Aluminium extrusion plants move long baskets of profiles between press, ageing oven and packing. Their automation teams want a low-profile guided vehicle with two scissor lifts, each with a chain conveyor across it, that takes a basket from one station and hands it to the next.

It follows magnetic tape and floor tags, turns on the spot and moves sideways into stations. It runs indoors, in dry, dusty halls at 5 to 40 °C, in aisles that people also use. The plant's own fitters service it and must be able to work safely under a raised table. With a dead battery, the load must still come down and the vehicle must be towable.

The maker has sheet-metal, welding, machining, painting and assembly shops, and suppliers for castings, forgings, mouldings, gears, springs, heat treatment, hydraulics and electronics.

| Item | Target or limit |
|---|---|
| Volume | 20 a year |
| Payload | 3,000 kg, half on each lift |
| Basket's bearing lines (given) | 1,355 and 2,690 mm each side of the vehicle's middle; short baskets use the inner lines only |
| Conveying height | raised 1,130 ± 10 mm (given by stations); lowered 600 mm at most |
| Station conveyors (given) | begin 1,150 mm from the vehicle's centre line |
| Length | 6,600 mm at most |
| Empty mass | 3,300 kg at most |
| Speeds | travel 0.5 m/s, lift 40 mm/s, conveyor 0.15 m/s both ways |
| Floor | humps and dips of 8 mm; ground clearance 20 mm at least |
| Duty | 8 h between charges, 900 W on average |
| Charger (given) | 48 V, two sprung shoes, 54 mm apart, centred 205 mm above the floor |
| Safety | ISO 3691-4 |

The designer's answer:

**1. Loads to design for**

Each lift carries 1,500 kg, or 14.7 kN. With about 280 kg of table and half the scissor's weight, it raises 18.4 kN. The laden vehicle weighs about 5,900 kg. Three cases govern:
- a short basket on the inner lines
- a basket still half on one side
- a floor that leaves one castor hanging

**2. Sinking the lifts into the body**

Each lift needs 473 mm from its track's seat to the chain's top when closed. On a flat 350 mm deck the chain would lie at 823 mm, against a limit of 600. So each end has an open well, and the battery, power packs and drives fill the bay between.

Two side channels, 279 mm deep and closed into boxes by the side walls, join the ends. A short basket bends the body by about 31 kN m. At 800,000 mm³ for both boxes that is 39 MPa and about 5 mm of sag.

**3. Arms that close flat**

The arms measure 1,370 mm between end pins and swing from 11.4° to 39.5°, which gives 600 mm of lift. Their ends are cranked by 78 mm, so the tubes lie 6.5° flatter than the pin line.

The worst case is a short basket at the start of the lift. Each inner arm's upper pin then carries about 6.8 kN, 671 mm from the centre pin, which is 4.6 kN m. The 101.6 × 50.8 × 6.35 tube, less its pin hole, has 35,900 mm³, so it sees 128 MPa. Twice that, with the basket half on, is still below the yield of S355. Fatigue isn't worked out yet: the pin's boss is welded on at this section, and the buyer must say how many lifts a day to expect.

The outer arm swings on one 50 mm long bush. At an estimated 34 kN, still to be tested, the bush sees 34,000/(40 × 50) = 17 MPa. The pin stands still in the inner frame, which takes its tilting moment.

**4. Two cylinders on one pump**

A cross tube ties the inner arms together. Two electric screws would have to run in step, or one would take the whole force. Two cylinders on one pump share it by themselves.

At the start, 1 mm of stroke lifts the table 3.70 mm. The pair therefore needs 18.4 × 3.70 = 68 kN. Two 63 mm bores give that at 109 bar; the relief valve opens at 150. At 40 mm/s the table takes 0.74 kW from a 2 kW pack.

A check valve holds the load, and each cylinder has a hose-burst valve. Knobs on the side wall pull the lowering valves open without power. For service, a steel chock goes into each lower track behind the roller. The load must come off first: an empty table puts 2.2 kN on each chock, a laden one 11 kN, which the track stops aren't shown to hold.

**5. Driving in every direction**

Two wheels driven at different speeds cannot move the vehicle sideways. Two wheels that are both steered and driven can, so one stands on the centre line at each end, 2,300 mm from the middle, and steers ±90°. Four castors carry the rest.

- **Traction:** 2% rolling drag and 0.3 m/s² need 2.9 kN, or 183 N m a wheel. A 4.8 N m servo through 70:1 gives about 300 N m.
- **Steering:** scrubbing a loaded tyre on the spot takes about 150 N m (11.4 kN × 0.6 × 22 mm). The drive is rated at 250 N m, through 120:1 and gears of 34 and 84 teeth. A crossed-roller ring carries the wheel's fork.
- **Grip:** each wheel hangs on a sprung swing frame. Two 73 N/mm springs, set 49 mm short, act 250 mm above a hinge that is 205 mm from the wheel. That gives 8.7 kN, and about 9.5 kN with the unit's own weight.
- **Hinge height:** the hinge lies 85 mm above the floor, so 4.5 kN of braking takes only 1.9 kN off the wheel.

**6. Moving the basket without skewing it**

The chain strands lie on the four given bearing lines. A motor on each strand could skew the basket, so each table has one motor and a cross shaft. A long basket lies on both tables, whose two servos must keep in step by their encoders. A 12B-2 duplex chain runs on polyethylene guides.

At an assumed drag of 0.15, 1,500 kg needs 2.2 kN, or 121 N m at the 54.9 mm sprocket radius. The drive is rated at 160 N m. End sprockets slide out on jack screws to tension the chain.

The frame's tubes butt against the hollow inner rail. Ties and bottom strips inside that rail carry their bending through it.

**7. People in the aisle**

Scanners at two opposite corners stop the vehicle before contact. Where stations mute them, speed is held to 0.1 m/s and the safety edges take over. The brakes give 8 × 70/0.125 = 4.5 kN a wheel, or 1.5 m/s². Stopping takes 3 mm, plus 9 mm for an assumed 0.09 s of reaction, which has to be tested. That makes 12 mm, and the hollow in the edges is 58 mm deep. It takes a grip of 4.5/(9.5 − 1.9) = 0.6, which must be measured on a dusty floor; half of that would make it 16 mm. At 0.3 m/s it would be 30 + 27 = 57 mm, which leaves no margin, so docking has to be slow.

The tables have no trip bars. They sink only while the scanners' fields are clear, and pause 120 mm above their rest.

**8. Power and cables**

A 48 V, 200 Ah battery holds 9.6 kWh; a shift uses 7.2. The charging plate's copper bars are dead until a contactor closes. On a dead vehicle, 24 V at the panel's service socket releases the wheel brakes.

The lifting eyes on the sides can't pull the vehicle straight along an aisle. So a tapped bar joins the bulkhead to the end wall at each end, and one of the lifting eyes screws into it from outside. Towing takes the 2.9 kN of section 5, plus the drag of the dead drives, which is still to be measured; the eye is rated at 2,300 kg, or 22.6 kN. It must come out again before the vehicle drives itself, as it leaves only 7 mm of edge travel in front of it, and stopping takes 12 mm.

Drive-unit cables run inside the side beams and cross each end bay on a shelf, clear of the scissor. A one-way-bending carrier takes the table's cables up. Hoses pass through the middle of each well's partition.

**9. Making 20 a year**

This volume pays for no dies or moulds.
- **Body, arms and tables:** mostly S355 plate and sections, laser-cut or sawn, then welded. Pin holes are cut small and bored in line after welding.
- **Covers, guards and brackets:** mostly mild steel sheet, laser-cut and bent. The deck is aluminium, 48 kg, so two people can lift it.
- **Pins, axles and rollers of the lifts:** 42CrMo4, turned, hardened and ground.
- **Conveyor shafts:** C45 stubs and a mild steel tube with welded ends.
- **Steering gears:** C45, hobbed. Each gear is reamed together with its two forks, and the three stay a set.
- **Bought:** motors, reducers, cylinders, packs, chains, sprockets, bearings, castors, battery, controls and sensors.

**10. Assembly and service**

1. Weld and bore the lugs on cross beams and bulkheads, weld the chassis, paint it.
2. Fit castors and floor sensors. Build each drive unit on the bench, pin it in, then load its springs.
3. Fit battery, packs and control plates, then the outside fittings.
4. Fit the scissors and cylinders.
5. Slide each table, with its chains but without its top plates, onto the upper rollers. Pin it, then fit the track stops and the top plates.
6. Fit carriers, hoses and cables. Bleed, calibrate, test at 110% load and close the covers and the deck.

The deck ends short of the tables and their motors, so it lifts off at any lift height.

**11. Check against the brief**

| Target | Verdict |
|---|---|
| 20 a year | met: no piece needs its own die or mould; the long weldments still need a boring rig (see below) |
| 3,000 kg | met by calculation for cylinders, and for arms against yield but not yet fatigue; missed for the castors on the worst floor (see below); half-on loading to be tested |
| Bearing lines | met: chains at 1,355 and 2,690 mm |
| Height 1,130 / 600 mm | lowered met: 529; raised 1,129 unladen, but the give under load is still to be worked out and made up by the lift's top setting |
| Station conveyors | met: chain ends reach 1,075 mm, or 1,083 with the take-ups full out, leaving 67 |
| Length | met: 5,992 mm over the scanner brackets |
| Empty mass | met: about 2,900 kg, an estimate |
| Speeds | travel and conveyor met: 0.56 and 0.17 m/s at 3,000 rpm; the lift needs at least 2,120 rpm at the pump, which its maker must confirm |
| Turning, sideways travel | met: both wheels steer ±90°; sideways there is no tape to follow, only tags and wheel encoders, so docking accuracy has to be tested against the stations' needs |
| Humps and dips | met for a single hump or dip at the driven wheels: ±8.9 mm; missed where both castors of an end stand on humps and its wheel in a dip, or the reverse; the swing frame must travel 8 + 8 = 16 mm each way, on softer springs still to be worked out |
| Ground clearance | met: 30 mm, about 25 with the worst sag |
| 8 h | met: 75% of the battery |
| Charger | met: 48 V bars 54 mm apart, centred at 205 mm |
| Dust, 5 to 40 °C | not shown: the middle bay's heat and its electronics' dust protection must be worked out before release |
| Lowering and towing without power, safe service | provided; for towing, a lifting eye screws into either end; if the wheels stand turned sideways, the two lifting eyes on one side must take the pull; to be tested |
| ISO 3691-4 | missed until the switching strips are on; then to be tested |

Weak spots:
- The body is stiff. If two diagonal castors carry all but the driven wheels' share, each bears about 2,000 kg, its full rating, and about 100 kg more when a driven wheel is in a dip. They must be rated at 2,500 kg, as both driven wheels 16 mm down would add 350 kg; that spares only 150 kg on an estimated mass, so the first vehicle must be weighed. They must also keep the present height, as higher seats would meet the stop buttons, and swivel clear of the side walls; such castors are still to be found.
- Scanner brackets stand 16 mm beyond the safety edges, the pendant holder leaves only 20 mm of edge travel in front of it, the charging bars 41 mm and the lowering knobs 52 mm. The chain ends overhang the side edges by 70 mm. There the scanners are the main protection. Stations mute them, so the brackets, the holder and the chain ends need switching strips of their own; at the chain ends these must fit into the 67 mm left.
- The 1.1 to 1.9 m weldments need a line-boring rig or a larger mill than the shop's.

The model below doesn't have the stronger castors, the longer travel of the swing frames or the switching strips yet, and I won't release it without them.

design.py (build123d, millimetres) builds the pieces and their assembly, and ends with product, the parts list, where each made piece names the folder of its shop programs. Part 1 of 5:

FILE: design.py
"""Low-profile guided vehicle with two hydraulic scissor lifts and chain conveyors.

X runs along the vehicle, Y across it. End B lies at +X. End A is the same turned half round,
except that both conveyor drives lie on the +Y side and only end A has the operator's panel.
"""
import math

from build123d import *


# Stock sheet and plate
T2, T3, T5, T6, T8, T10, T13, T16, T19, T38 = 1.9, 3.04, 4.76, 6.35, 7.94, 9.53, 12.7, 15.88, 19.05, 38.1
PITCH = {3: 0.5, 4: 0.7, 5: 0.8, 6: 1, 8: 1.25, 10: 1.5, 12: 1.75, 14: 2, 16: 2, 20: 2.5}  # ISO coarse threads
CLEAR = {3: 3.4, 4: 4.5, 5: 5.5, 6: 6.6, 8: 9, 10: 11, 12: 13.5}  # clearance holes
COARSE_M5 = 5.8  # ISO 273 coarse, for long rows of countersunk screws
WELD_GAP = 0.2
EDGE_BREAK = 0.3  # on the open cut edges of pieces too large to tumble, so that they cut no hand and hold their paint
SIDES = (-1, 1)

# Body
HALF_L, HALF_W, BOTTOM, TOP = 2900, 925, 30, 350
WALL_H, WALL_Z = TOP - BOTTOM, (TOP + BOTTOM) / 2
IN_X, IN_Y = HALF_L - T6, HALF_W - T6
CORNER_R = 25.4
SEAM_X = 1950  # butt weld in the side wall, as the laser's table is 4 m long
TOP_RAIL = 19.05
BEAM_H, BEAM_W = 279.4, 152.4  # a channel that the side wall closes into a box
BEAM_Y, BEAM_TOP = IN_Y - BEAM_W, BOTTOM + BEAM_H
BULKHEAD_X, BULKHEAD_TOP, BULKHEAD_TABS, BULKHEAD_SLOT = 2555, 360, (-500, 640), (-266, -200)
CROSS_X, CROSS = 1090, 152.4  # well-side face and size of the beam that takes the cylinders' thrust
FLOOR_TOP, WELL_FLOOR_X = BOTTOM + T5, 1740
RIB_X, PARTITION_X = 350, 1040  # floor ribs and partitions, each under a deck bearer
PARTITION_WINDOW, PARTITION_WINDOW_Y = (90, 100), 220
BEARER, BEARER_SCREWS = 34.925, (-700, -113, 113, 700)
DECK_X, COVER_Y = 1060, 898  # the deck ends short of the tables and their motors, so it lifts straight off at any height of the lifts
DECK_TOP, PULL_AT, PULL_THREAD = BEAM_TOP + BEARER + T5, (898, 492), 40  # flush ring pulls
EYE_X, EYE_Y, EYE_BOSS_X, EYE_BOSS_H = 1080, 857, (960, 1120), 31.75  # the boss spans from the beam's web to the top rail
TOW_Y, TOW_Z, TOW_BAR, TOW_HOLE = 200, 124, 31.75, 22  # the eye's collar fits between the safety edge and the operator's panel
RIM_Y, RIM_SPLIT_X, RIM_SCREW_Y, LIP_H, INNER_LIP_H = 704, 1400, 790, 38, 24
RIM_LONG, RIM_SHORT = (RIM_SPLIT_X + 1, BULKHEAD_X - 3), (EYE_BOSS_X[1] + 2, RIM_SPLIT_X - 1)
RIM_LONG_SCREWS, RIM_SHORT_SCREWS = 348, 116  # from the cover's middle
END_COVER_X = (BULKHEAD_X + T13 + 2, IN_X - TOP_RAIL - 2)
LATCH_X, LATCH_Y, COVER_CORNER = 2705, 700, 20
HOOD_X, HOOD_W, HOOD_L = 2619, 62, 140
STOP_X, STOP_Z, CUP_D, CUP_DEPTH = 2752, 246, 88, 36
GROMMET_D = 50
DUCT_HOLES = {"charge": (0, 205), "bay": (650, 230), "well": (1480, 110), "drive": (560, 165)}  # x and z in the beams' webs
DUCT_Y, DUCT_Z, DUCT_D, DRIVE_DUCT_Y = 830, 262, 70, 60  # holes in the bulkheads: from the beams, and on to the drive unit
HOSE_HOLE_Z, CARRIER_HOLE_Y = 245, 310
EDGE_Z, EDGE_L, END_EDGE_L, EDGE_PITCH, EDGE_RAIL_L, EDGE_RAIL_T = 74, 1900, 1820, 1915, 1720, 6.5
EDGE_SCREWS = (-840, -280, 280, 840)
EDGE_LEAD, END_EDGE_LEAD, LEAD_D = EDGE_PITCH + 930, 880, 15  # holes into the end bays that pass the edges' M8 plugs
DOCKING_SENSOR = (-572, 246)
CHARGE_X, CHARGE_Z, CHARGE_L, CHARGE_H, CHARGE_T = -10, 205, 275, 118, 36
BAR_L, BAR_W, BAR_T, BAR_OFFSET, BAR_SUNK, BAR_SCREW_X, CHARGE_SCREW_X = 198, 31.75, 12.7, 27, 10, 80, 75
LUG_SCREW_X, LUG_X, LUG_T, LUG_WINDOW = 23, 40, 4, (30, 46, 24, 7)  # a cable lug lies on each bar's back, in a window: x, length, width, radius
PANEL_Y, PANEL_Z, PANEL_W, PANEL_H, PANEL_DEPTH = -78, 226, 660, 150, 62  # as end A is laid out
PANEL_SCREWS = [(x, y) for x in (-308, 308) for y in (-52, 52)]
BUTTONS = {"Reset button": -272, "Key switch": -225, "Isolator": 85, "Stop button": 220}  # along the panel
BUTTON_V, DISPLAY_U, METER_U = -22, -115, 5
SOCKET_U = 150  # for the pendant, and for 24 V that releases the brakes of a dead vehicle
KNOB_X, KNOB_Z = 40, 205  # on the far side, clear of both tables, a knob pulls each lowering valve open without power
HOLDER_Y, HOLDER_Z, HOLDER_W, HOLDER_H, HOLDER_DEPTH = 455, 112, 205, 52, 60
LAMP_Y, LAMP_Z = (-388, -244), 110
ANTENNA_OFFSET = 10  # from the middle of a corner's bend
TAG_READER_X, TRACK_SENSOR_X, SENSOR_Z, SENSOR_SCREWS = 2720, 2810, 70, [(y, 125) for y in (-80, 80)]  # they look at the floor, in each end bay
SHELF_X = 2700  # edge of the shelf that the cables cross an end bay on
WEB_TOP, WEB_TIP = 30, 50  # a bulkhead web's flat under that shelf, and its height at the end wall
SCANNER_Z, SCANNER_H, SCANNER_W, SCANNER_REACH, SCANNER_D, BEACON_D = 212, 128, 92, 100, 58, 26  # D: out from the corner's crown
SCANNER_SCREWS, SCANNER_CABLE_Z = (30, 100), 62  # above the bracket's underside

# Scissor
LINK, ANGLE, CRANK, STROKE = 685, 39.5, 6.5, 600  # half an arm from pin to pin, its slope, and how much flatter its tube lies
FIXED_X, PIN_Z = 1150, 90
HALF_SPAN, HALF_RISE = LINK * math.cos(math.radians(ANGLE)), LINK * math.sin(math.radians(ANGLE))
TOP_PIN_Z = PIN_Z + 2 * HALF_RISE
LOW_ANGLE = math.degrees(math.asin((HALF_RISE - STROKE / 2) / LINK))
PIN_U, PIN_V = LINK * math.cos(math.radians(CRANK)), LINK * math.sin(math.radians(CRANK))
ARM_H, ARM_W, ARM_HALF, ARM_HEAD_R, TONGUE = 101.6, 50.8, 590, 42, 60
INNER_Y, OUTER_Y = 543, 605
PIN_D, PIN_PLAY, BUSH_D, BUSH_L, WASHER_T, SLEEVE_D = 40, 0.05, 44, 50, 1.5, 50
CRANK_T, SHIM_T = 36, 2  # the cranks are faced; peeled shims take up what the weldments are out sideways
LUG_GAP = CRANK_T + 2 * (WASHER_T + SHIM_T) + 0.6
KEEPER_BITE, KEEPER_W, KEEPER_L, KEEPER_BOLT = 5, 28, 80, 27  # bite: depth of its slot in a pin
BOX_U, BOX_L, BOX_H, BOX_T = 35, 177.8, 127, T10  # the inner frame's cross tube, from the centre pin down the arm
BOX_Y, BOX_TOP = INNER_Y - ARM_W / 2 - T16, BOX_H - ARM_H / 2
CYLINDER_Y, CYLINDER_X, ROD_PIN = 240, 1200, (-132, 117)  # the rod's pin along and across the inner arm
CYLINDER_STROKE = 225  # its end is the top stop, 21 above the working height
CYLINDER_CLOSED, CYLINDER_PORTS, EYE_W, EYE_GAP, SMALL_PIN_D, EYE_BUSH_D = 525, (66, 412), 40, 43, 30, 34
ROD_KEEPER_ANGLE = -25  # from the arm's direction
ROLLER_D, ROLLER_W, ROLLER_BORE, ROLLER_COLLAR, ROLLER_PIN_D = 55, 32, 28, 14, 25
TRACK_X, TRACK_T, TRACK_R, TRACK_W, TRACK_OFFSET = (1770, 2535), T6, 11, 53, 85  # offset: from the arm's middle to the track's back
TRACK_H, TRACK_SLOT = ROLLER_D + 2.2 + 2 * TRACK_T, 75  # the play allows for flanges that are bent a degree out; slot: from each end
CHOCK, CHOCK_L, CHOCK_HOLE = 31.75, 300, 78  # for work under the raised table it goes behind the roller, at the outer slot
TRACK_STOP_HOLES = [(24, y) for y in (-13, 13)]
SILL_TOP, SILL_Y, GUSSET_X = PIN_Z - ROLLER_D / 2 - TRACK_T, 574, (1900, 2170, 2440)
TABLE_LUG_R, REST_Y = 40, INNER_Y - (LUG_GAP + T19) / 2  # lowered, the table's inner lugs land in two cradles
# Both limit switches see the outer arm, and lose it at the end of the stroke: the first over its upper edge, the second under its lower edge
LIMIT_X, LIMIT_Y, LIMIT_SLOT = 1255, 655, 10
LIMIT_Z = [round(PIN_Z + LINK * math.sin(a) - (FIXED_X + LINK * math.cos(a) - LIMIT_X) * math.tan(s := a - math.radians(CRANK)) + edge / math.cos(s))
           for a, edge in ((math.radians(LOW_ANGLE), ARM_H / 2), (math.radians(ANGLE), -ARM_H / 2))]
WIRE_X, WIRE_Y = 25, -120  # x: from the inner rail's middle

# Table and conveyor
TABLE_Z = TOP_PIN_Z + ROLLER_D / 2 + TRACK_T  # underside
TABLE_X, TABLE_Y, FRAME_H, FRAME_W, END_TUBE_W = 1065, 690, 76.2, 50.8, 38.1
TABLE_RIBS, TOP_SCREWS, TOP_PLATE_Y, VENT_X = (1750, 2295), (-560, 0, 560), 672, 1625
RAIL_X, RAIL_W, RAIL_H, RAIL_Y, RAIL_BAR = (1355, 2690), 76.2, 99, 955, 9.525
RAIL_T = T6
RAIL_IN = RAIL_W - 2 * RAIL_T
RAIL_TIE_L = 76  # along the rail, a little wider than the frame's tubes
CHEEK_T = {"Reducer cheek": T8, "Bearing cheek": T16, "Blind cheek": T8}
CHEEKS = dict(zip(RAIL_X, (("Reducer cheek", "Bearing cheek"), ("Bearing cheek", "Blind cheek"))))
GUIDE_SCREWS = [(225 * k, 26 * (-1) ** k) for k in range(-4, 5)]  # close enough that the plastic stays flat when it warms
GUIDE_T, GUIDE_RIB = 8.8, 11.2
CHAIN_PITCH, CHAIN_ROLLER, CHAIN_PLATE, CHAIN_ROW, CHAIN_INSIDE, CHAIN_LINKS = 19.05, 12.07, 16.1, 19.46, 11.68, 240  # ISO 606 12B-2
TEETH = 18
SPROCKET_R = CHAIN_PITCH / 2 / math.sin(math.pi / TEETH)
AXLE_V, DRIVE_Y, DRIVE_V = 71, 390, -69  # V: above the table's underside
SNUB_Y, SNUB_R = 100, 34  # the return run dips over two rollers
SNUB_V = AXLE_V - SPROCKET_R - SNUB_R
DIP = math.atan2(SNUB_V - DRIVE_V, SNUB_Y) + math.asin((SPROCKET_R + SNUB_R) / math.hypot(SNUB_Y, SNUB_V - DRIVE_V))
DIP_RUN = math.sqrt(SNUB_Y**2 + (SNUB_V - DRIVE_V) ** 2 - (SPROCKET_R + SNUB_R) ** 2)
SNUB_TEETH = math.pi / math.asin(CHAIN_PITCH / 2 / SNUB_R)
AXLE_Y = ((CHAIN_LINKS - TEETH - DIP / math.pi * (TEETH + SNUB_TEETH)) * CHAIN_PITCH - 2 * DIP_RUN + 2 * SNUB_Y) / 4  # where the chain is taut
TAKE_UP_L, TAKE_UP_TOP, TAKE_UP_BOTTOM = 174, 24, -46
TAKE_UP_UPPER, TAKE_UP_LOWER = [(u, 11) for u in (-152, -114, -76)], [(u, -31) for u in (-135, -92)]
JACK_V, JACK_GAP, JACK_BAR, JACK_OUT = (12, -34), 8, 12.7, 5
GUARD = [(138, 0), (138, -40), (30, -147)]  # half of the guard's outline
GUARD_SCREW, GUARD_GAP = 160, 134
SHAFT_D, KEY_W, KEY_H, KEY_DEPTH = 30, 8, 7, 4
COUPLING_AT, COUPLING_D, COUPLING_L = 155, 62, 100  # at: from a rail's middle
UNIT_BOLTS, GRUB_Z = 117, 35.2  # flange bearing of size 206
REDUCER_FLANGE, REDUCER_BOLTS, REDUCER_L, REDUCER_PILOT = 98, 40, 100, 60
INPUT_SPAN, OUTPUT_SPAN = (5 - REDUCER_L, -55.2), (-55, 4)
PHOTOCELL_X, PHOTOCELL_OUT, PHOTOCELL_SCREWS, WHISKER_Y, JUNCTION_Y = 1135, 44, (1225, 1260), 770, 120
READER, CLIP_Y, CLIP_DROP = (2420, 480), 80, 7
CARRIER_W, CARRIER_H, CARRIER_PITCH, CARRIER_SWING = 56, 50, 55, 42
CARRIER_Y = INNER_Y - LUG_GAP / 2 - T19 - T6 - CARRIER_W / 2
CARRIER_RUN = 7  # the first links hang straight and move as one
CARRIER_TOP, CARRIER_SLOPES = (1260, 788), [57] * CARRIER_RUN + [59, 62, 68, 77, 88, 101, 118, 140]  # how steeply each link hangs
CARRIER_HEAD_SLOPE, CARRIER_SCREWS, HANGER_X = 20, (-40, -62), (1205, 1270)
CARRIER_FOOT_BEND, CARRIER_FOOT_X, CARRIER_FOOT_Y = 37, -48, 39  # bend: how far the last link is from lying straight in the foot
TABLE_CABLE_X, CONDUIT_D, CONDUIT_L = 1292, 17, 195  # where the sensors' cables pass the lugs and the frame

# Drive units and castors
WHEEL_X, WHEEL_D, WHEEL_W, RIM_D, HUB_D, RIM_BOLTS = 2300, 250, 80, 205, 150, 84
FORK_Y, FORK_HALF, FORK_SCREW_X, HUB_BOLTS, WHEEL_BEARING_D, WHEEL_BEARING_B = 48, 95, 80, 66, 52, 15
HUB_END, HUB_SPAN = -38, (-18, FORK_Y + 8)  # from the wheel's middle toward the motor: the end of the hub reducer's drum, and its case
STUB_AXLE_D, STUB_AXLE_SPAN, STUB_AXLE_BOLTS = 100, (-40, -31), 40  # the stub axle's flange, which a recess in the drum's end centres
BEARING_SHOULDER = -FORK_Y - 0.4
RACE_GRIP = 0.02  # seats of outer rings that turn are N7; the wheel's stands still, and slides in a G7 seat
DOWEL_X, DOWEL_D, DOWEL_L = 60, 6, 20
MODULE, GEAR_TEETH, PINION_TEETH, BACKLASH = 3, 84, 34, 0.2
GEAR_Z, GEAR_T, PINION_Y = WHEEL_D + 3, 16, MODULE * (GEAR_TEETH + PINION_TEETH) / 2
SLEW_Z, SLEW_B, SLEW_D, SLEW_OD, SLEW_INNER_R, SLEW_OUTER_R, SLEW_N = GEAR_Z + GEAR_T + 1, 22, 80, 165, 48.5, 74, 10
SEAT_DEPTH = 3  # of the seats that locate the slewing ring and the steering drive's pillars
SWING_Z, SWING_T, SWING_X, SWING_Y = SLEW_Z + SLEW_B - SEAT_DEPTH, T19, (2150, 2520), 252
HINGE_X, HINGE_Z, HINGE_Y, SWING = 2505, 85, SWING_Y + T13 / 2, 2.5  # a low hinge takes little load off a wheel that brakes
SPRING_Y, SPRING_TUBE, SPRING_TUBE_X, SPRING_D, SPRING_WIRE, SPRING_COILS, SPRING_PRELOAD = 165, 53.975, (2260, 2540), 46, 9, 18, 49
SPRING_Z, SPRING_SEAT_X = SWING_Z + SWING_T + SPRING_TUBE / 2, 2330  # backed off to the cap, the seat frees the spring
SPRING_L = BULKHEAD_X - SPRING_SEAT_X
SHELF_TOP, PILLAR_D, PILLARS = GEAR_Z - 3, 30, [(x, -38) for x in (-72, 72)]  # from the pinion's axis
# The traction motor's cables rise through the steering axis. They lie on a floor in the gear, and drop through it only beside the wheel.
CABLE_FLOOR, CABLE_WELL_D, CABLE_WAYS = 3.5, 50, ((90, 21, 66, 104), (54, 13.5, 82, 112))  # angle, width, and the radii between which it is open
STEER, STEER_STOP_R, STEER_STOP_ANGLE = 90, 114, 100  # just past the working range, a screw's head on the gear meets a post
STOP_POST_R, STOP_POST_D, STOP_POST_L = 119, 19.05, 17
CASTOR_X, CASTOR_Y, CASTOR_H, CASTOR_D, CASTOR_TRAIL = 2730, 760, 205, 150, 45
CASTOR_BOLTS = [(x, y) for x in (-70, 70) for y in (-52.5, 52.5)]
# Servo motors: flange, length, pilot, bolt circle, screw, shaft, shaft's length
TRACTION_SERVO, CONVEYOR_SERVO, STEERING_SERVO = (110, 165, 95, 130, 8, 19, 50), (80, 145, 70, 90, 6, 19, 35), (60, 92, 50, 70, 5, 14, 30)
SERVO_PLUGS, PLUG_H = (46, 14), 14  # power and encoder, from the motor's back

# Middle bay
BATTERY_Y, BATTERY, POLE_X, POLE_H = 200, (560, 900, 250), 155, 177
BATTERY_RAIL_X, BATTERY_BOLT_Y = 200, 472
BATTERY_BOLTS = [(a * BATTERY_RAIL_X, BATTERY_Y + b * BATTERY_BOLT_Y) for a in SIDES for b in SIDES]
PACK_X, PACK_Y, PACK_AXIS, PACK_BOLTS = 720, 290, 90, (-80, 80)
PACK_PORTS = [(x, y) for x in (15, 45) for y in (-16, 16)]  # two pressure and two leak ports
PAD_W, PLATE_RAIL, PLATE_L, PLATE_EDGE = 50.8, 15.875, 580, 12  # tapped bars on the floor carry the battery, the packs and the plates
PAD_TOP, PLATE_TOP = FLOOR_TOP + T13, FLOOR_TOP + PLATE_RAIL + T5
DRIVE_PLATE, CONTROL_PLATE = (655, -420, 500, PLATE_L), (0, -525, PLATE_L, 400)  # middle and size
BOXES = {  # length, width and height; each has two ears for M4 screws
    "Traction drive": (190, 130, 55), "Servo drive": (150, 100, 45), "Pump controller": (170, 130, 60), "Terminal block": (180, 45, 45),
    "Navigation computer": (190, 130, 60), "Logic controller": (120, 95, 75), "Safety controller": (110, 95, 95), "Converter": (150, 95, 45),
    "Contactor": (60, 60, 75), "Main fuse": (100, 40, 40), "Control fuse": (50, 26, 35), "Radio": (95, 70, 30), "Junction box": (120, 56, 50), "Load reader": (150, 70, 36),
    "Wire encoder": (70, 60, 70), "Precharge relay": (50, 40, 45), "Precharge resistor": (70, 30, 25), "Track sensor": (165, 40, 40), "Tag reader": (80, 80, 40)}
EAR = 9
ON_DRIVE_PLATE = [("Traction drive", -120, -190), ("Servo drive", -120, -30), ("Servo drive", -120, 110), ("Pump controller", 125, 190), ("Terminal block", 125, -190)]
ON_CONTROL_PLATE = [("Navigation computer", -165, -115), ("Logic controller", -195, 15), ("Safety controller", -195, 130), ("Converter", 180, 20), ("Radio", 200, -140),
                    ("Contactor", 30, -130), ("Contactor", -30, 40), ("Contactor", -30, 130), ("Main fuse", 130, 140), ("Control fuse", 215, -66),
                    ("Precharge relay", 0, -45), ("Precharge resistor", 100, -60)]
BOARD, BOARD_AT, BOARD_HOLES, STANDOFF_H = (110, 70, 1.6), (125, 0), [(x, y) for x in (-50, 50) for y in (-30, 30)], 10
BOARD_PLUG_TOP = 8  # above the board's underside
BOARD_PLUGS = {"supply": (-47, 12), "up command": (-20, 24), "up limit": (-20, 10), "up coil": (44, 10), "down command": (-20, -6), "down limit": (-20, -20), "down coil": (44, -20)}

X, Y, Z = Vector(1, 0, 0), Vector(0, 1, 0), Vector(0, 0, 1)
UPWARD = (Align.CENTER, Align.CENTER, Align.MIN)
DOWNWARD = (Align.CENTER, Align.CENTER, Align.MAX)


# ---------------------------------------------------------------- features that many pieces share

def aim(point, way, across=None):
    """The place at point whose z points along way."""
    return Location(Plane(origin=point, z_dir=way, x_dir=across or (Y if abs(Vector(way).X) > 0.9 else X)))


def lay(point, u=X, v=Y):
    """The place at point whose x and y lie along u and v."""
    return aim(point, u.cross(v), u)


def ring_of(radius, count, start=0):
    return [(radius * math.cos(a), radius * math.sin(a)) for a in (math.radians(start + 360 * k / count) for k in range(count))]


def square_of(half):
    return [(x * half, y * half) for x in SIDES for y in SIDES]


def middle(span):
    return (span[0] + span[1]) / 2


def length(span):
    return span[1] - span[0]


def drill(points, d, depth, way=-Z):
    with Locations(*[aim(point, way) for point in points]):
        Cylinder(d / 2, depth, align=UPWARD, mode=Mode.SUBTRACT)


def tap_blind(points, d, depth, way=-Z):
    drill(points, d, depth, way)
    drill(points, d - PITCH[d], depth + 3 * PITCH[d], way)


def countersink(points, d, depth, way=-Z, hole=None):
    """For ISO 10642 screws."""
    drill(points, hole or CLEAR[d], depth, way)
    with Locations(*[aim(point, way) for point in points]):
        Cone(1.12 * d, d / 2, 0.62 * d, align=UPWARD, mode=Mode.SUBTRACT)


def cut_circles(holes):
    for x, y, d in holes:
        with Locations((x, y)):
            Circle(d / 2, mode=Mode.SUBTRACT)


def cut_window(x, y, w, h, r=3):
    with Locations((x, y)):
        RectangleRounded(w, h, r, mode=Mode.SUBTRACT)


def outline(points):
    """A face through corners (x, y), or (x, y, radius) where the corner is round."""
    with BuildSketch() as shape:
        with BuildLine():
            Polyline(*[p[:2] for p in points], close=True)
        make_face()
        for x, y, r in (p for p in points if len(p) == 3):
            fillet(shape.vertices().sort_by_distance((x, y, 0))[0], r)
    return shape.sketch


def nosed(radius, points):
    """A lug's outline: from a round nose at the origin, anticlockwise through points, and back."""
    def touch(p, turn):
        a = math.atan2(p[1], p[0]) + turn * math.acos(radius / math.hypot(*p))
        return radius * math.cos(a), radius * math.sin(a)
    with BuildSketch() as shape:
        with BuildLine():
            start, end = touch(points[0], -1), touch(points[-1], 1)
            Polyline(start, *points, end)
            CenterArc((0, 0), radius, (a := math.degrees(math.atan2(end[1], end[0]))), (math.degrees(math.atan2(start[1], start[0])) - a) % 360)
        make_face()
    return shape.sketch


def plate(shape, t, holes=()):
    """Flat plate about z = 0. shape: an outline, or the sides of a rectangle."""
    with BuildPart() as part:
        with BuildSketch():
            if isinstance(shape, tuple):
                Rectangle(*shape)
            else:
                add(shape)
            cut_circles(holes)
        extrude(amount=t / 2, both=True)
    return part.part


def flange_tips(channel, way):
    """The rims of a bent channel's two long cut faces, which look along way."""
    return [face.outer_wire() for face in channel.faces().filter_by(GeomType.PLANE).filter_by(lambda f: f.normal_at().dot(way) > 0.99).sort_by(Axis((0, 0, 0), way))[-2:]]


def dressed(blank, tips=None):
    """Breaks the outline of a cut piece, on top and underneath. tips: the way that a channel's flanges point, whose edges are broken too."""
    with BuildPart() as part:
        add(blank)
        faces = part.faces().filter_by(Plane.XY).sort_by(Axis.Z)
        rims = [faces[0].outer_wire(), faces[-1].outer_wire(), *(flange_tips(part.part, tips) if tips else ())]
        chamfer([edge for rim in rims for edge in rim.edges()], EDGE_BREAK)
    return part.part


def bar(long, w, h, wall=0, tapped=()):
    """Sawn bar or rectangular tube along x. tapped: (x, y, thread) in its top."""
    with BuildPart() as part:
        with BuildSketch(Plane.YZ):
            if wall:
                RectangleRounded(w, h, 2 * wall)
                RectangleRounded(w - 2 * wall, h - 2 * wall, wall, mode=Mode.SUBTRACT)
            else:
                Rectangle(w, h)
        extrude(amount=long / 2, both=True)
        for x, y, d in tapped:
            drill([(x, y, h / 2)], d, wall or h)
    return part.part


def turned(profile):
    """A piece turned about z from its profile of (radius, z)."""
    with BuildPart() as part:
        with BuildSketch(Plane.XZ):
            Polygon(*profile, align=None)
        revolve(axis=Axis.Z)
    return part.part


def ring(bore, d, high, edge=0.0):
    """Profile of a ring that stands on z = 0."""
    r, b = d / 2, bore / 2
    return [(b, 0), (r - edge, 0), (r, edge), (r, high - edge), (r - edge, high), (b, high)] if edge else [(b, 0), (r, 0), (r, high), (b, high)]


def bored(bore, low, high, stock=0):
    """The inside of a profile, from its top down, with a lead-in at each end. stock stays a side until the weldment is bored."""
    r = bore / 2
    return [(r + 0.5, high), (r - stock, high - 0.5 - stock), (r - stock, low + 0.5 + stock), (r + 0.5, low)]


def keeper_holes(pin_d, angle=0):
    """Where a keeper's screws stand round a pin, when it lies on the side that angle points to."""
    return [tuple(Vector(pin_d / 2 - KEEPER_BITE + KEEPER_W / 2, s * KEEPER_BOLT).rotate(Axis.Z, angle))[:2] for s in SIDES]


def lug_holes(pin_d, angle):
    return [(0, 0, pin_d)] + [(x, y, 8) for x, y in keeper_holes(pin_d, angle)]


def folded(points, t, r, width):
    """Bent sheet, seen along its bends: points follow the middle of its thickness in x and y; it is width long about z = 0."""
    corners = [Vector(p) for p in points]
    ways = [(b - a).normalized() for a, b in zip(corners, corners[1:])]
    faces = []
    for side in SIDES:
        face = [(*tuple(corners[0] + Z.cross(ways[0]) * side * t / 2)[:2],)]
        for corner, a, b in zip(corners[1:], ways, ways[1:]):
            at = corner + Z.cross(a + b) * (side * t / 2 / (1 + a.dot(b)))
            face.append((at.X, at.Y, r if a.cross(b).Z * side > 0 else r + t))
        faces.append(face + [tuple(corners[-1] + Z.cross(ways[-1]) * side * t / 2)[:2]])
    with BuildPart() as part:
        extrude(outline(faces[0] + faces[1][::-1]), amount=width / 2, both=True)
    return part.part


# ---------------------------------------------------------------- chassis

CORNER_WAY = Vector(1, 1, 0).normalized()
CORNER_CROWN = Vector(IN_X - CORNER_R, IN_Y - CORNER_R, 0) + CORNER_WAY * (CORNER_R + T6)
ANTENNA_AT = Vector(IN_X - CORNER_R + ANTENNA_OFFSET, CORNER_R - IN_Y - ANTENNA_OFFSET, TOP)


def bent_end_wall():
    """Wraps the end and both corners; z = 0 is half way up."""
    x, y = HALF_L - T6 / 2, HALF_W - T6 / 2
    with BuildPart() as part:
        add(folded([(SEAM_X, -y), (x, -y), (x, y), (SEAM_X, y)], T6, CORNER_R, WALL_H))
        drill([(HALF_L, s, EDGE_Z - WALL_Z) for s in EDGE_SCREWS], 5, T6, -X)
        drill([(HALF_L, TOW_Y, TOW_Z - WALL_Z)], TOW_HOLE, T6, -X)
        for side in SIDES:
            drill([(STOP_X, side * HALF_W, STOP_Z - WALL_Z)], CUP_D + 2 * WELD_GAP, T6, -Y * side)
            drill([(EDGE_PITCH + s, side * HALF_W, EDGE_Z - WALL_Z) for s in EDGE_SCREWS[2:]], 5, T6, -Y * side)
            drill([(EDGE_LEAD, side * HALF_W, EDGE_Z - WALL_Z)], LEAD_D, T6, -Y * side)
            drill([(HALF_L, side * END_EDGE_LEAD, EDGE_Z - WALL_Z)], LEAD_D, T6, -X)
        drill([CORNER_CROWN + Z * (SCANNER_Z + v - WALL_Z) for v in SCANNER_SCREWS], CLEAR[6], T6 + 2, -CORNER_WAY)
        drill([CORNER_CROWN + Z * (SCANNER_Z + SCANNER_CABLE_Z - WALL_Z)], 15, T6 + 2, -CORNER_WAY)
    return part.part


def make_end_wall():
    return dressed(bent_end_wall())


def bent_panel_end_wall():
    with BuildPart() as part:
        add(bent_end_wall())
        with BuildSketch(Plane.YZ.offset(HALF_L)):
            with Locations((PANEL_Y, PANEL_Z - WALL_Z)):
                RectangleRounded(PANEL_W, PANEL_H, 4)
        extrude(amount=-T6, mode=Mode.SUBTRACT)
        drill([(HALF_L, y, LAMP_Z - WALL_Z) for y in LAMP_Y], 12, T6, -X)
    return part.part


def panel_window(wall):
    """The rim of the panel's opening, on the wall's outside."""
    return max(wall.faces().filter_by(Plane.YZ).sort_by(Axis.X)[-1].inner_wires(), key=lambda wire: wire.length)


def make_panel_end_wall():
    with BuildPart() as part:
        add(dressed(bent_panel_end_wall()))
        chamfer(panel_window(part.part).edges(), EDGE_BREAK)
    return part.part


def side_wall_holes():
    return [(x, EDGE_Z - WALL_Z, 5) for k in (-1, 0, 1) for s in EDGE_SCREWS if abs(x := k * EDGE_PITCH + s) < SEAM_X]


def make_side_wall():
    return dressed(plate((2 * SEAM_X, WALL_H), T6, side_wall_holes() + [(s * KNOB_X, KNOB_Z - WALL_Z, 12) for s in SIDES]))


def make_charging_side_wall():
    z = CHARGE_Z - WALL_Z
    holes = [(CHARGE_X + s * CHARGE_SCREW_X, z, 6) for s in SIDES] + [(CHARGE_X + s * LUG_X, z + s * BAR_OFFSET, 32) for s in SIDES]
    return dressed(plate((2 * SEAM_X, WALL_H), T6, side_wall_holes() + holes + [(DOCKING_SENSOR[0], DOCKING_SENSOR[1] - WALL_Z, 12)]))


def duct_holes():
    return sorted({(s * x, z) for x, z in DUCT_HOLES.values() for s in SIDES})


def make_side_beam():
    """Its web lies on z = 0, and y points up."""
    with BuildPart() as part:
        with BuildSketch(Plane.YZ):
            Rectangle(BEAM_H, BEAM_W, align=(Align.CENTER, Align.MIN))
            with Locations((0, T6)):
                Rectangle(BEAM_H - 2 * T6, BEAM_W, align=(Align.CENTER, Align.MIN), mode=Mode.SUBTRACT)
        extrude(amount=BULKHEAD_X, both=True)
        drill([(x, z - BOTTOM - BEAM_H / 2, 0) for x, z in duct_holes()], GROMMET_D, T6, Z)
        for span, step, d in ((RIM_LONG, RIM_LONG_SCREWS, 6), (RIM_SHORT, RIM_SHORT_SCREWS, 6)):
            drill([(e * (middle(span) + s * step), BEAM_H / 2, RIM_SCREW_Y - BEAM_Y) for e in SIDES for s in SIDES], d, T6, -Y)
    return part.part


def make_cross_beam():
    return bar(2 * BEAM_Y, CROSS, CROSS, T6)


def make_floor_rib():
    return bar(2 * BEAM_Y, 50.8, 101.6, T5)


def make_deck_bearer():
    return bar(2 * COVER_Y, BEARER, BEARER, T5, [(y, 0, 5) for y in BEARER_SCREWS])


def make_end_bearer():
    return bar(2 * BEAM_Y, BEARER, BEARER, T5, [(y, 0, 5) for y in BEARER_SCREWS])


def make_side_top_rail():
    return bar(2 * (IN_X - CORNER_R), TOP_RAIL, TOP_RAIL)


def make_end_top_rail():
    return bar(2 * (IN_Y - CORNER_R), TOP_RAIL, TOP_RAIL)


def make_corner_cap():
    with BuildPart() as part:
        with BuildSketch():
            Circle(CORNER_R - WELD_GAP)
            Rectangle(CORNER_R, CORNER_R, align=Align.MIN, mode=Mode.INTERSECT)
        extrude(amount=T6 / 2, both=True)
    return part.part


def make_antenna_cap():
    with BuildPart() as part:
        add(make_corner_cap())
        drill([(ANTENNA_OFFSET, ANTENNA_OFFSET, T6 / 2)], 10, T6)
    return part.part


def plate_feet(spot):
    x, y, w, h = spot
    return [(x + a * (w / 2 - PLATE_EDGE), y + b * (h / 2 - PLATE_EDGE)) for a in SIDES for b in SIDES]


def make_bay_floor():
    return dressed(plate((2 * (CROSS_X - CROSS), 2 * BEAM_Y), T5))


def make_plate_rail():
    return bar(PLATE_L, PLATE_RAIL, PLATE_RAIL, tapped=[(s * (PLATE_L / 2 - PLATE_EDGE), 0, 6) for s in SIDES])


def make_battery_rail():
    return bar(2 * BATTERY_BOLT_Y + 40, PAD_W, T13, tapped=[(s * BATTERY_BOLT_Y, 0, 10) for s in SIDES])


def make_pack_pad():
    return bar(length(PACK_BOLTS) + 40, PAD_W, T13, tapped=[(x, 0, 10) for x in PACK_BOLTS])


def ears(name):
    return [s * (BOXES[name][0] / 2 + EAR) for s in SIDES]


def make_well_floor():
    """x as on the vehicle; y toward the conveyor's drive."""
    holes = [(RAIL_X[0] + WIRE_X + x, WIRE_Y, 4) for x in ears("Wire encoder")] + [(carrier_pins()[-1].X + CARRIER_FOOT_X, CARRIER_Y + s * CARRIER_FOOT_Y, 5) for s in SIDES]
    return dressed(plate(outline([(CROSS_X, -BEAM_Y), (WELL_FLOOR_X, -BEAM_Y), (WELL_FLOOR_X, BEAM_Y), (CROSS_X, BEAM_Y)]), T5, holes))


def make_partition():
    z = HOSE_HOLE_Z - (BOTTOM + CROSS + BEAM_TOP) / 2
    with BuildPart() as part:
        with BuildSketch():
            Rectangle(2 * BEAM_Y, BEAM_H - CROSS)
            cut_circles([(y, z, GROMMET_D) for y in (-CARRIER_HOLE_Y, 0, CARRIER_HOLE_Y)])
            for s in SIDES:
                cut_window(s * PARTITION_WINDOW_Y, 0, *PARTITION_WINDOW, 10)
        extrude(amount=T5 / 2, both=True)
    return part.part


def make_bulkhead():
    """x across the vehicle, toward the conveyor's drive; y is the height above the floor."""
    a, b = BULKHEAD_TABS
    with BuildPart() as part:
        with BuildSketch():
            add(outline([(-IN_Y, BOTTOM), (IN_Y, BOTTOM), (IN_Y, BEAM_TOP), (b, BEAM_TOP), (b, BULKHEAD_TOP), (a, BULKHEAD_TOP), (a, BEAM_TOP), (-IN_Y, BEAM_TOP)]))
            cut_window(DRIVE_Y, BULKHEAD_TOP, 84, 160, 10)  # the cross shaft sinks into this slot
            cut_window(middle(BULKHEAD_SLOT), BULKHEAD_TOP, length(BULKHEAD_SLOT), 110, 10)
            cut_circles([(s * y, DUCT_Z, DUCT_D) for s in SIDES for y in (DUCT_Y, DRIVE_DUCT_Y)])
            cut_circles([(s * SPRING_Y, SPRING_Z, 10) for s in SIDES] + [(y, z, 6) for y, z in SENSOR_SCREWS])
        extrude(amount=T13 / 2, both=True)
    return dressed(part.part)


def make_sill():
    return dressed(plate((BULKHEAD_X - WELL_FLOOR_X - 10, BEAM_Y - SILL_Y), T13))


def make_sill_gusset():
    """It reaches up to the beam's top flange, which takes its pull."""
    high = round(BEAM_TOP - SILL_TOP) - 5
    return plate(outline([(0, 0), (115, 0), (115, 15), (15, high), (0, high)]), T10)


CASTOR_SEAT_W = 220


def make_castor_seat():
    return plate((IN_X - BULKHEAD_X - T13, CASTOR_SEAT_W), T16, [(x + CASTOR_X - (IN_X + BULKHEAD_X + T13) / 2, y, CLEAR[12]) for x, y in CASTOR_BOLTS])


def make_cable_shelf():
    return plate((SHELF_X - BULKHEAD_X - T13, 2 * CASTOR_Y - CASTOR_SEAT_W), T3)


def make_bulkhead_web():
    """Behind each hinge of the drive unit, it braces the bulkhead on the end wall against the twist of the wheel's springs"""
    long, high = IN_X - BULKHEAD_X - T13, CASTOR_H + T16 - T3 - BOTTOM
    return dressed(plate(outline([(0, 0), (long, 0), (long, WEB_TIP), (WEB_TOP, high), (0, high)]), T6))


def make_sensor_bracket():
    """Aluminium, so that it does not bend the tape's field. x is as on the vehicle, y the height above the floor."""
    back, low = BULKHEAD_X + T13 + T5 / 2, SENSOR_Z + T5 / 2
    with BuildPart() as part:
        add(folded([(back, SENSOR_SCREWS[0][1] + 20), (back, low), (TRACK_SENSOR_X + 30, low)], T5, 8, 220))
        drill([(back - T5 / 2, z, y) for y, z in SENSOR_SCREWS], CLEAR[6], T5, X)
        for name, x in (("Tag reader", TAG_READER_X), ("Track sensor", TRACK_SENSOR_X)):
            drill([(x, SENSOR_Z, y) for y in ears(name)], 4, T5, Y)
            drill([(x, SENSOR_Z, 0)], 24, T5, Y)
    return part.part


def make_cover_ledge():
    return bar(IN_X - BULKHEAD_X - T13, 50.8, 9.525, tapped=[(LATCH_X - (IN_X + BULKHEAD_X + T13) / 2, 0, 6)])


def make_tow_bar():
    """For towing, a lifting eye screws into its end through the end wall. It takes the pull to the bulkhead."""
    long = IN_X - BULKHEAD_X - T13
    with BuildPart() as part:
        add(bar(long, TOW_BAR, TOW_BAR))
        tap_blind([(long / 2, 0, 0)], 20, 26, -X)
    return part.part


EYE_BOSS_Y = (BEAM_Y, IN_Y - TOP_RAIL)


def make_eye_boss():
    return bar(length(EYE_BOSS_X), length(EYE_BOSS_Y), EYE_BOSS_H, tapped=[(EYE_X - middle(EYE_BOSS_X), EYE_Y - middle(EYE_BOSS_Y), 20)])


def make_pivot_lug():
    back, low = FIXED_X - CROSS_X, FLOOR_TOP - PIN_Z
    return plate(nosed(45, [(-back, 70), (-back, low), (45, low)]), T19, lug_holes(PIN_D, 180))


def make_cylinder_lug():
    back, low = CYLINDER_X - CROSS_X, FLOOR_TOP - PIN_Z
    return plate(nosed(31, [(-back, 75), (-back, low), (45, low)]), T19, lug_holes(SMALL_PIN_D, 180))


def make_swing_lug():
    back = BULKHEAD_X - HINGE_X
    return plate(nosed(36, [(back, BOTTOM - HINGE_Z), (back, 70), (-40, 42)]), T19, lug_holes(SMALL_PIN_D, 90))


def make_rest_bracket():
    """Its origin is the lowered table's pin. It sits on the cross beam's corner, with its heel at the partition."""
    face, top, cradle = CROSS_X - FIXED_X, BOTTOM + CROSS - TOP_PIN_Z + STROKE, TABLE_LUG_R + 4
    heel = PARTITION_X + T5 / 2 - FIXED_X
    with BuildPart() as part:
        with BuildSketch():
            add(outline([(heel, top), (face, top), (face, top - 48), (face + 10, top - 48), (18, -70), (18, -30), (-24, -30), (heel, top + 30)]))
            cut_circles([(0, cradle - TABLE_LUG_R - 0.02, 2 * cradle)])
        extrude(amount=T13 / 2, both=True)
    return part.part


def make_limit_post():
    high = max(LIMIT_Z) + 22 - FLOOR_TOP
    with BuildPart() as part:
        with BuildSketch():
            add(outline([(-40, 0), (40, 0), (20, high, 8), (-20, high, 8)]))
            with Locations(*[(0, z - FLOOR_TOP) for z in LIMIT_Z]):
                SlotCenterToCenter(LIMIT_SLOT, 12.5, rotation=90, mode=Mode.SUBTRACT)
        extrude(amount=T5 / 2, both=True)
    return part.part


STOP_CUP = [(11.15, -CUP_DEPTH - 3), (CUP_D / 2 - 1, -CUP_DEPTH - 3), (CUP_D / 2, -CUP_DEPTH - 2), (CUP_D / 2, 0), (CUP_D / 2 - 4, 0), (CUP_D / 2 - 5, -1), (CUP_D / 2 - 5, -CUP_DEPTH + 1), (CUP_D / 2 - 6, -CUP_DEPTH), (11.15, -CUP_DEPTH)]


def make_stop_cup():
    return turned(STOP_CUP)


def make_panel_tray():
    """The recess's back, top and bottom: x runs out of the vehicle, z along the panel."""
    y, back = PANEL_H / 2 + T3 / 2, -PANEL_DEPTH - T3 / 2
    with BuildPart() as part:
        add(folded([(0, -y), (back, -y), (back, y), (0, y)], T3, T3, PANEL_W))
        with BuildSketch(Plane.YZ.offset(-PANEL_DEPTH)):
            RectangleRounded(PANEL_H - 36, PANEL_W - 62, 5)
        extrude(amount=-T3, mode=Mode.SUBTRACT)
        drill([(-PANEL_DEPTH, v, u) for u, v in PANEL_SCREWS], CLEAR[6], T3, -X)
    return part.part


def make_panel_cheek():
    return plate((PANEL_DEPTH + T3, PANEL_H + 2 * T3), T3)


def make_operator_panel():
    holes = [(u, v, CLEAR[6]) for u, v in PANEL_SCREWS] + [(u, BUTTON_V, 22.3) for u in (*BUTTONS.values(), METER_U, SOCKET_U)]  # IEC 60947-5-1 buttons
    with BuildPart() as part:
        with BuildSketch():
            RectangleRounded(PANEL_W - 8, PANEL_H - 10, 4)
            cut_circles(holes + [(DISPLAY_U + s * 66, -8, CLEAR[4]) for s in SIDES])
            cut_window(DISPLAY_U, -8, 120, 78)
        extrude(amount=T3 / 2, both=True)
    return part.part


def make_pendant_holder():
    x, y = HOLDER_DEPTH - T2 / 2, HOLDER_W / 2 - T2 / 2
    return folded([(0, -y), (x, -y), (x, y), (0, y)], T2, T2, HOLDER_H)


def make_holder_bottom():
    return plate(outline([(0, -HOLDER_W / 2), (HOLDER_DEPTH, -HOLDER_W / 2, 2 * T2), (HOLDER_DEPTH, HOLDER_W / 2, 2 * T2), (0, HOLDER_W / 2)]), T2, [(HOLDER_DEPTH / 2, 0, 9)])


# ---------------------------------------------------------------- covers and outside fittings

def deck_screws():
    return [(s * x, y) for s in SIDES for x in (RIB_X, PARTITION_X) for y in BEARER_SCREWS]


def deck_pulls():
    return [(a * PULL_AT[0], b * PULL_AT[1]) for a in SIDES for b in SIDES]


def make_deck():
    """Aluminium: two people lift it off by its ring pulls."""
    with BuildPart() as part:
        with BuildSketch():
            Rectangle(2 * DECK_X, 2 * COVER_Y)
            for e in SIDES:
                for s in SIDES:
                    cut_window(e * DECK_X, s * COVER_Y, 2 * (DECK_X - EYE_BOSS_X[0] + 2), 2 * (COVER_Y - BEAM_Y + 2))  # round the lifting eye's boss
            cut_circles([(x, y, PULL_THREAD + 0.5) for x, y in deck_pulls()])
        extrude(amount=T5 / 2, both=True)
        countersink([(x, y, T5 / 2) for x, y in deck_screws()], 5, T5, hole=COARSE_M5)
    return dressed(part.part)


def rim_cover(span, step):
    """x is the distance from the vehicle's middle, y points up from the side beam."""
    a, b = RIM_Y + T3 / 2, COVER_Y - T3 / 2
    with BuildPart() as part:
        add(folded([(a, INNER_LIP_H), (a, T3 / 2), (b, T3 / 2), (b, LIP_H)], T3, T3, length(span)))
        drill([(RIM_SCREW_Y, T3, s * step) for s in SIDES], CLEAR[6], T3, -Y)
    return part.part


def make_long_rim_cover():
    return dressed(rim_cover(RIM_LONG, RIM_LONG_SCREWS), tips=Y)


def make_short_rim_cover():
    return rim_cover(RIM_SHORT, RIM_SHORT_SCREWS)


def make_end_cover():
    """Its lips are welded on, as the brake is too short to bend them."""
    with BuildPart() as part:
        with BuildSketch():
            with Locations((middle(END_COVER_X), 0)):
                Rectangle(length(END_COVER_X), 2 * COVER_Y)
            for s in SIDES:
                cut_window(END_COVER_X[1], s * COVER_Y, 2 * COVER_CORNER, 2 * COVER_CORNER)
            cut_window(RAIL_X[1] - 4, DRIVE_Y - 25, 108, 380)  # for the lowered guard,
            cut_window(RAIL_X[1] - 60, DRIVE_Y, 66, 170)  # its bearing
            cut_window(END_COVER_X[0], DRIVE_Y, 80, 84)  # and the shaft
            cut_circles([(LATCH_X, s * LATCH_Y, CLEAR[6]) for s in SIDES])
        extrude(amount=T3 / 2, both=True)
    return dressed(part.part)


INNER_LIPS = {"Long inner lip": (-COVER_Y + T3, DRIVE_Y - 45), "Short inner lip": (DRIVE_Y + 45, COVER_Y - T3)}


def make_outer_lip():
    return dressed(plate((2 * (COVER_Y - COVER_CORNER), LIP_H - T3), T3))


def make_side_lip():
    return plate((length(END_COVER_X) - COVER_CORNER, LIP_H - T3), T3)


def make_long_inner_lip():
    return dressed(plate((length(INNER_LIPS["Long inner lip"]), INNER_LIP_H - T3), T3))


def make_short_inner_lip():
    return dressed(plate((length(INNER_LIPS["Short inner lip"]), INNER_LIP_H - T3), T3))


def make_cover_hood():
    x, y = HOOD_W / 2 - T2 / 2, HOOD_W - T2 / 2
    return folded([(-x, 0), (-x, y), (x, y), (x, 0)], T2, T2, HOOD_L)


def make_hood_end():
    x = HOOD_W / 2
    return plate(outline([(-x, 0), (x, 0), (x, HOOD_W, 2 * T2), (-x, HOOD_W, 2 * T2)]), T2)


def make_scanner_cheek():
    """x runs out from the corner's crown; the cheek's tail lies against the wall."""
    tail = -(SCANNER_W / 2 - (CORNER_R + T6) * (math.sqrt(2) - 1)) + 0.5
    return plate(outline([(tail, 0), (SCANNER_REACH, 0), (SCANNER_REACH, 48), (-8, 48, 3), (-8, SCANNER_H - 24, 3), (SCANNER_REACH, SCANNER_H - 24), (SCANNER_REACH, SCANNER_H), (tail, SCANNER_H)]), T3)


def make_scanner_tray():
    x = SCANNER_REACH - T3 / 2
    with BuildPart() as part:
        add(folded([(T3 / 2, 50), (T3 / 2, T3 / 2), (x, T3 / 2), (x, 48)], T3, T3, SCANNER_W))
        drill([(0, SCANNER_SCREWS[0], 0)], CLEAR[6], T3, X)
        with BuildSketch(Plane.YZ.offset(SCANNER_REACH)):
            with Locations((40, 0)):
                RectangleRounded(50, 46, 3)
        extrude(amount=-T3, mode=Mode.SUBTRACT)
        drill([(SCANNER_D, 0, s * 20) for s in SIDES], CLEAR[4], T3, Y)
    return part.part


def make_scanner_hood():
    x = SCANNER_REACH - T3 / 2
    with BuildPart() as part:
        add(folded([(T3 / 2, -52), (T3 / 2, -T3 / 2), (x, -T3 / 2), (x, -24)], T3, T3, SCANNER_W - 0.6))
        drill([(0, SCANNER_SCREWS[1] - SCANNER_H, 0)], CLEAR[6], T3, X)
        drill([(BEACON_D, 0, 0)], 8, T3, -Y)
    return part.part


EDGE_RAIL = [(-6, 0), (6, 0), (6, 3), (11, 3), (11, EDGE_RAIL_T), (-11, EDGE_RAIL_T), (-11, 3), (-6, 3)]


def make_edge_rail():
    with BuildPart() as part:
        with BuildSketch(Plane.YZ):
            Polygon(*EDGE_RAIL, align=None)
        extrude(amount=EDGE_RAIL_L / 2, both=True)
        countersink([(s, 0, EDGE_RAIL_T) for s in EDGE_SCREWS], 5, EDGE_RAIL_T, hole=COARSE_M5)
    return part.part


def safety_edge(long):
    """y points up, z away from the wall."""
    with BuildPart() as part:
        with BuildSketch(Plane.YZ):
            add(outline([(-22, 0), (23, 0), (17, 42, 60), (-10, 80, 6), (-22, 78, 4)]))
            add(outline([(-16, 14, 3), (14, 14, 3), (10, 40, 30), (-16, 72, 2)]), mode=Mode.SUBTRACT)  # switching chamber
            Polygon(*[(y + math.copysign(0.1, y), z + (0.1 if z > 3 else 0)) for y, z in EDGE_RAIL], align=None, mode=Mode.SUBTRACT)
        extrude(amount=long / 2, both=True)
    return part.part


def make_side_safety_edge():
    return safety_edge(EDGE_L)


def make_end_safety_edge():
    return safety_edge(END_EDGE_L)


BAR_POCKET, BAR_POCKET_R, CHARGE_R, CHARGE_EDGE = (BAR_L + 8, BAR_W + 0.5), 4.2, 8, 3
BAR_SCREWS = [(a * BAR_SCREW_X, b * BAR_OFFSET) for a in SIDES for b in SIDES]
BAR_HEAD_DEPTH, CHARGE_HEAD_D, CHARGE_HEAD_DEPTH = 12, 15, 12

LIMITER_D, SLEEVE_FLANGE = 9, 1  # sleeves keep the screws' preload off the plastic


def make_charging_insulator():
    with BuildPart() as part:
        with BuildSketch():
            RectangleRounded(CHARGE_L, CHARGE_H, CHARGE_R)
        extrude(amount=CHARGE_T)
        chamfer(part.edges().group_by(Axis.Z)[-1], CHARGE_EDGE)
        with BuildSketch(Plane.XY.offset(CHARGE_T)):
            with Locations(*[(0, s * BAR_OFFSET) for s in SIDES]):
                RectangleRounded(*BAR_POCKET, BAR_POCKET_R)
        extrude(amount=-BAR_SUNK, mode=Mode.SUBTRACT)
        with Locations(*[(s * CHARGE_SCREW_X, 0, CHARGE_T) for s in SIDES]):
            CounterBoreHole(LIMITER_D / 2, CHARGE_HEAD_D / 2, CHARGE_HEAD_DEPTH + SLEEVE_FLANGE)
        drill([(x, y, 0) for x, y in BAR_SCREWS], LIMITER_D, CHARGE_T, Z)
        drill([(x, y, 0) for x, y in BAR_SCREWS], CHARGE_HEAD_D, BAR_HEAD_DEPTH + SLEEVE_FLANGE, Z)
        with BuildSketch():
            with Locations(*[(s * LUG_WINDOW[0], s * BAR_OFFSET) for s in SIDES]):
                RectangleRounded(*LUG_WINDOW[1:])
        extrude(amount=CHARGE_T, mode=Mode.SUBTRACT)
    return part.part


def make_charging_bar():
    with BuildPart() as part:
        Box(BAR_L, BAR_W, BAR_T)
        tap_blind([(x, 0, -BAR_T / 2) for x in (-BAR_SCREW_X, LUG_SCREW_X, BAR_SCREW_X)], 6, 7.5, Z)
    return part.part


def mounting_plate(spot, boxes, more=()):
    holes = [(x - spot[0], y - spot[1], CLEAR[6]) for x, y in plate_feet(spot)] + [(x + ear, y, 4) for name, x, y in boxes for ear in ears(name)]
    with BuildPart() as part:
        with BuildSketch():
            RectangleRounded(*spot[2:], 6)
            cut_circles(holes + list(more))
        extrude(amount=T5 / 2, both=True)
    return part.part


def make_drive_plate():
    return mounting_plate(DRIVE_PLATE, ON_DRIVE_PLATE, [(BOARD_AT[0] + x, BOARD_AT[1] + y, 3) for x, y in BOARD_HOLES])


def make_control_plate():
    return mounting_plate(CONTROL_PLATE, ON_CONTROL_PLATE)


def make_lift_board():
    """Switches one lift's pump enable and lowering valve, each through its limit switch."""
    with BuildPart() as part:
        with BuildSketch():
            Rectangle(*BOARD[:2])
            cut_circles([(x, y, 3.2) for x, y in BOARD_HOLES])
        extrude(amount=BOARD[2])
    return part.part


# ---------------------------------------------------------------- scissor

def sawn_arm_tube():
    return bar(2 * ARM_HALF, ARM_H, ARM_W, T6)


def sawn_rims(tube):
    return [face.outer_wire() for face in tube.faces().filter_by(Plane.YZ).sort_by(Axis.X)]


def make_arm_tube():
    with BuildPart() as part:
        add(sawn_arm_tube())
        chamfer([edge for rim in sawn_rims(part.part) for edge in rim.edges()], EDGE_BREAK)
        drill([(0, 0, ARM_W / 2)], SLEEVE_D, ARM_W)
    return part.part


def make_arm_crank():
    """The cranked end that lets the arms close flat. Its origin is the pin; its tongue goes into the tube with 1 to spare a side."""
    lean = math.radians(90 - ANGLE + CRANK)
    out, across = Vector(math.cos(lean), math.sin(lean)), Vector(math.sin(lean), -math.cos(lean)) * ARM_HEAD_R
    u, low, high, tongue = ARM_HALF - PIN_U, -PIN_V - ARM_H / 2, -PIN_V + ARM_H / 2, 40
    elbow, crook = across + out * ((low - across.Y) / out.Y), -across + out * ((high + across.Y) / out.Y)
    with BuildPart() as part:
        with BuildSketch():
            add(outline([(u - TONGUE, -PIN_V - tongue + 5), (u - TONGUE + 10, -PIN_V - tongue), (u, -PIN_V - tongue), (u, low), (elbow.X, low, 70), (across.X, across.Y), (-across.X, -across.Y),
                         (crook.X, high, 20), (u, high), (u, -PIN_V + tongue), (u - TONGUE + 10, -PIN_V + tongue), (u - TONGUE, -PIN_V + tongue - 5)]))
            Circle(ARM_HEAD_R)
            cut_circles([(0, 0, BUSH_D)])
        extrude(amount=CRANK_T / 2, both=True)
    return part.part


def sleeve_profile(bore, beyond, stock=0):
    """Its flange lies on the arm's outer face, z = 0, and it stands beyond out of the other face."""
    r, end = SLEEVE_D / 2 - 0.1, -ARM_W - beyond
    return [(r - 0.5, end), (r, end + 0.5), (r, 0), (31, 0), (31, T5 - 1), (30, T5), *bored(bore, end, T5, stock)]


def make_arm_sleeve():
    """It holds the one bush that an outer arm swings on."""
    return turned(sleeve_profile(BUSH_D, T5))


def make_pin_boss():
    """It holds the centre pin still, through the inner arm and the cross tube's end, so that the inner frame takes the pin's tilting moment."""
    return turned(sleeve_profile(PIN_D, T16))


def make_cross_tube():
    return bar(2 * BOX_Y, BOX_L, BOX_H, BOX_T)


def make_cross_tube_end():
    """x runs down the inner arm from the centre pin."""
    end, low, high = BOX_U + BOX_L + 8, -ARM_H / 2 - 8, BOX_TOP + 7
    shape = outline([(-62, -42, 10), (BOX_U - 10, -42), (BOX_U - 10, low, 6), (end, low, 15), (end, high, 15), (BOX_U - 10, high, 6), (BOX_U - 10, 42), (-62, 42, 10)])
    return plate(shape, T16, [(0, 0, SLEEVE_D + 0.2)] + [(x, y, 8) for x, y in keeper_holes(PIN_D, 180)])


def make_rod_lug():
    """It wraps three corners of the cross tube, so that its load runs along the walls and ends on none. The origin is the rod's pin."""
    face, top = BOX_U - ROD_PIN[0], BOX_TOP - ROD_PIN[1]
    foot, rear, wrap = top - BOX_H - 6, face + BOX_L + 6, 2 * BOX_T + 6
    with BuildPart() as part:
        with BuildSketch():
            add(nosed(40, [(face - 20, foot), (face + wrap, foot), (face + wrap, top - wrap), (rear, top - wrap), (rear, top + 12)]))
            cut_window(face + BOX_L / 2, top - BOX_H / 2, BOX_L + WELD_GAP, BOX_H + WELD_GAP, 2 * BOX_T + WELD_GAP / 2)
            cut_circles(lug_holes(SMALL_PIN_D, ROD_KEEPER_ANGLE))
        extrude(amount=T19 / 2, both=True)
    return part.part


def pin_profile(d, grip):
    """A headed pin: the head stands on z = 0, and its end leaves room for a keeper's slot."""
    r, long = d / 2 - PIN_PLAY / 2, round(grip) + 16
    return [(0, -long), (r - 1, -long), (r, -long + 1), (r, 0), (d / 2 + 4, 0), (d / 2 + 4, 3), (d / 2 + 3, 4), (0, 4)]


CENTRE_GRIP, PIVOT_GRIP, SMALL_GRIP = OUTER_Y + ARM_W / 2 + T5 + 0.2 - BOX_Y, LUG_GAP + 2 * T19, EYE_GAP + 2 * T19
KEEPER_SLOT, PULLER_DEPTH, NIPPLE_DEPTH, GREASE_DEPTH = T8 + 0.6, 14, 8, 47
ROLLER_CLIP = (23.9, 1.3)  # DIN 471


def slotted_pin(d, grip):
    with BuildPart() as part:
        add(turned(pin_profile(d, grip)))
        with Locations((d / 2 - KEEPER_BITE, 0, -grip - T8 / 2)):
            Box(d, d, KEEPER_SLOT, align=(Align.MIN, Align.CENTER, Align.CENTER), mode=Mode.SUBTRACT)
    return part.part


def scissor_pin(grip):
    with BuildPart() as part:
        add(slotted_pin(PIN_D, grip))
        tap_blind([(0, 0, 4)], 10, PULLER_DEPTH)  # for a puller
    return part.part


def make_centre_pin():
    return scissor_pin(CENTRE_GRIP)


def make_pivot_pin():
    return scissor_pin(PIVOT_GRIP)


def make_eye_pin():
    """Grease goes from a nipple in its head to the middle of the bush"""
    with BuildPart() as part:
        add(slotted_pin(SMALL_PIN_D, SMALL_GRIP))
        drill([(0, 0, 4)], 6, NIPPLE_DEPTH)
        drill([(0, 0, 4)], 6 - PITCH[6], GREASE_DEPTH)
        drill([(0, 0, -SMALL_GRIP / 2)], 3, SMALL_PIN_D, Y)
    return part.part


def make_keeper():
    """Its origin is the floor of the slot that it lies in."""
    y = KEEPER_L / 2
    return plate(outline([(0.1, -y, 3), (KEEPER_W, -y, 3), (KEEPER_W, y, 3), (0.1, y, 3)]), T8, [(KEEPER_W / 2, s * KEEPER_BOLT, CLEAR[8]) for s in SIDES])
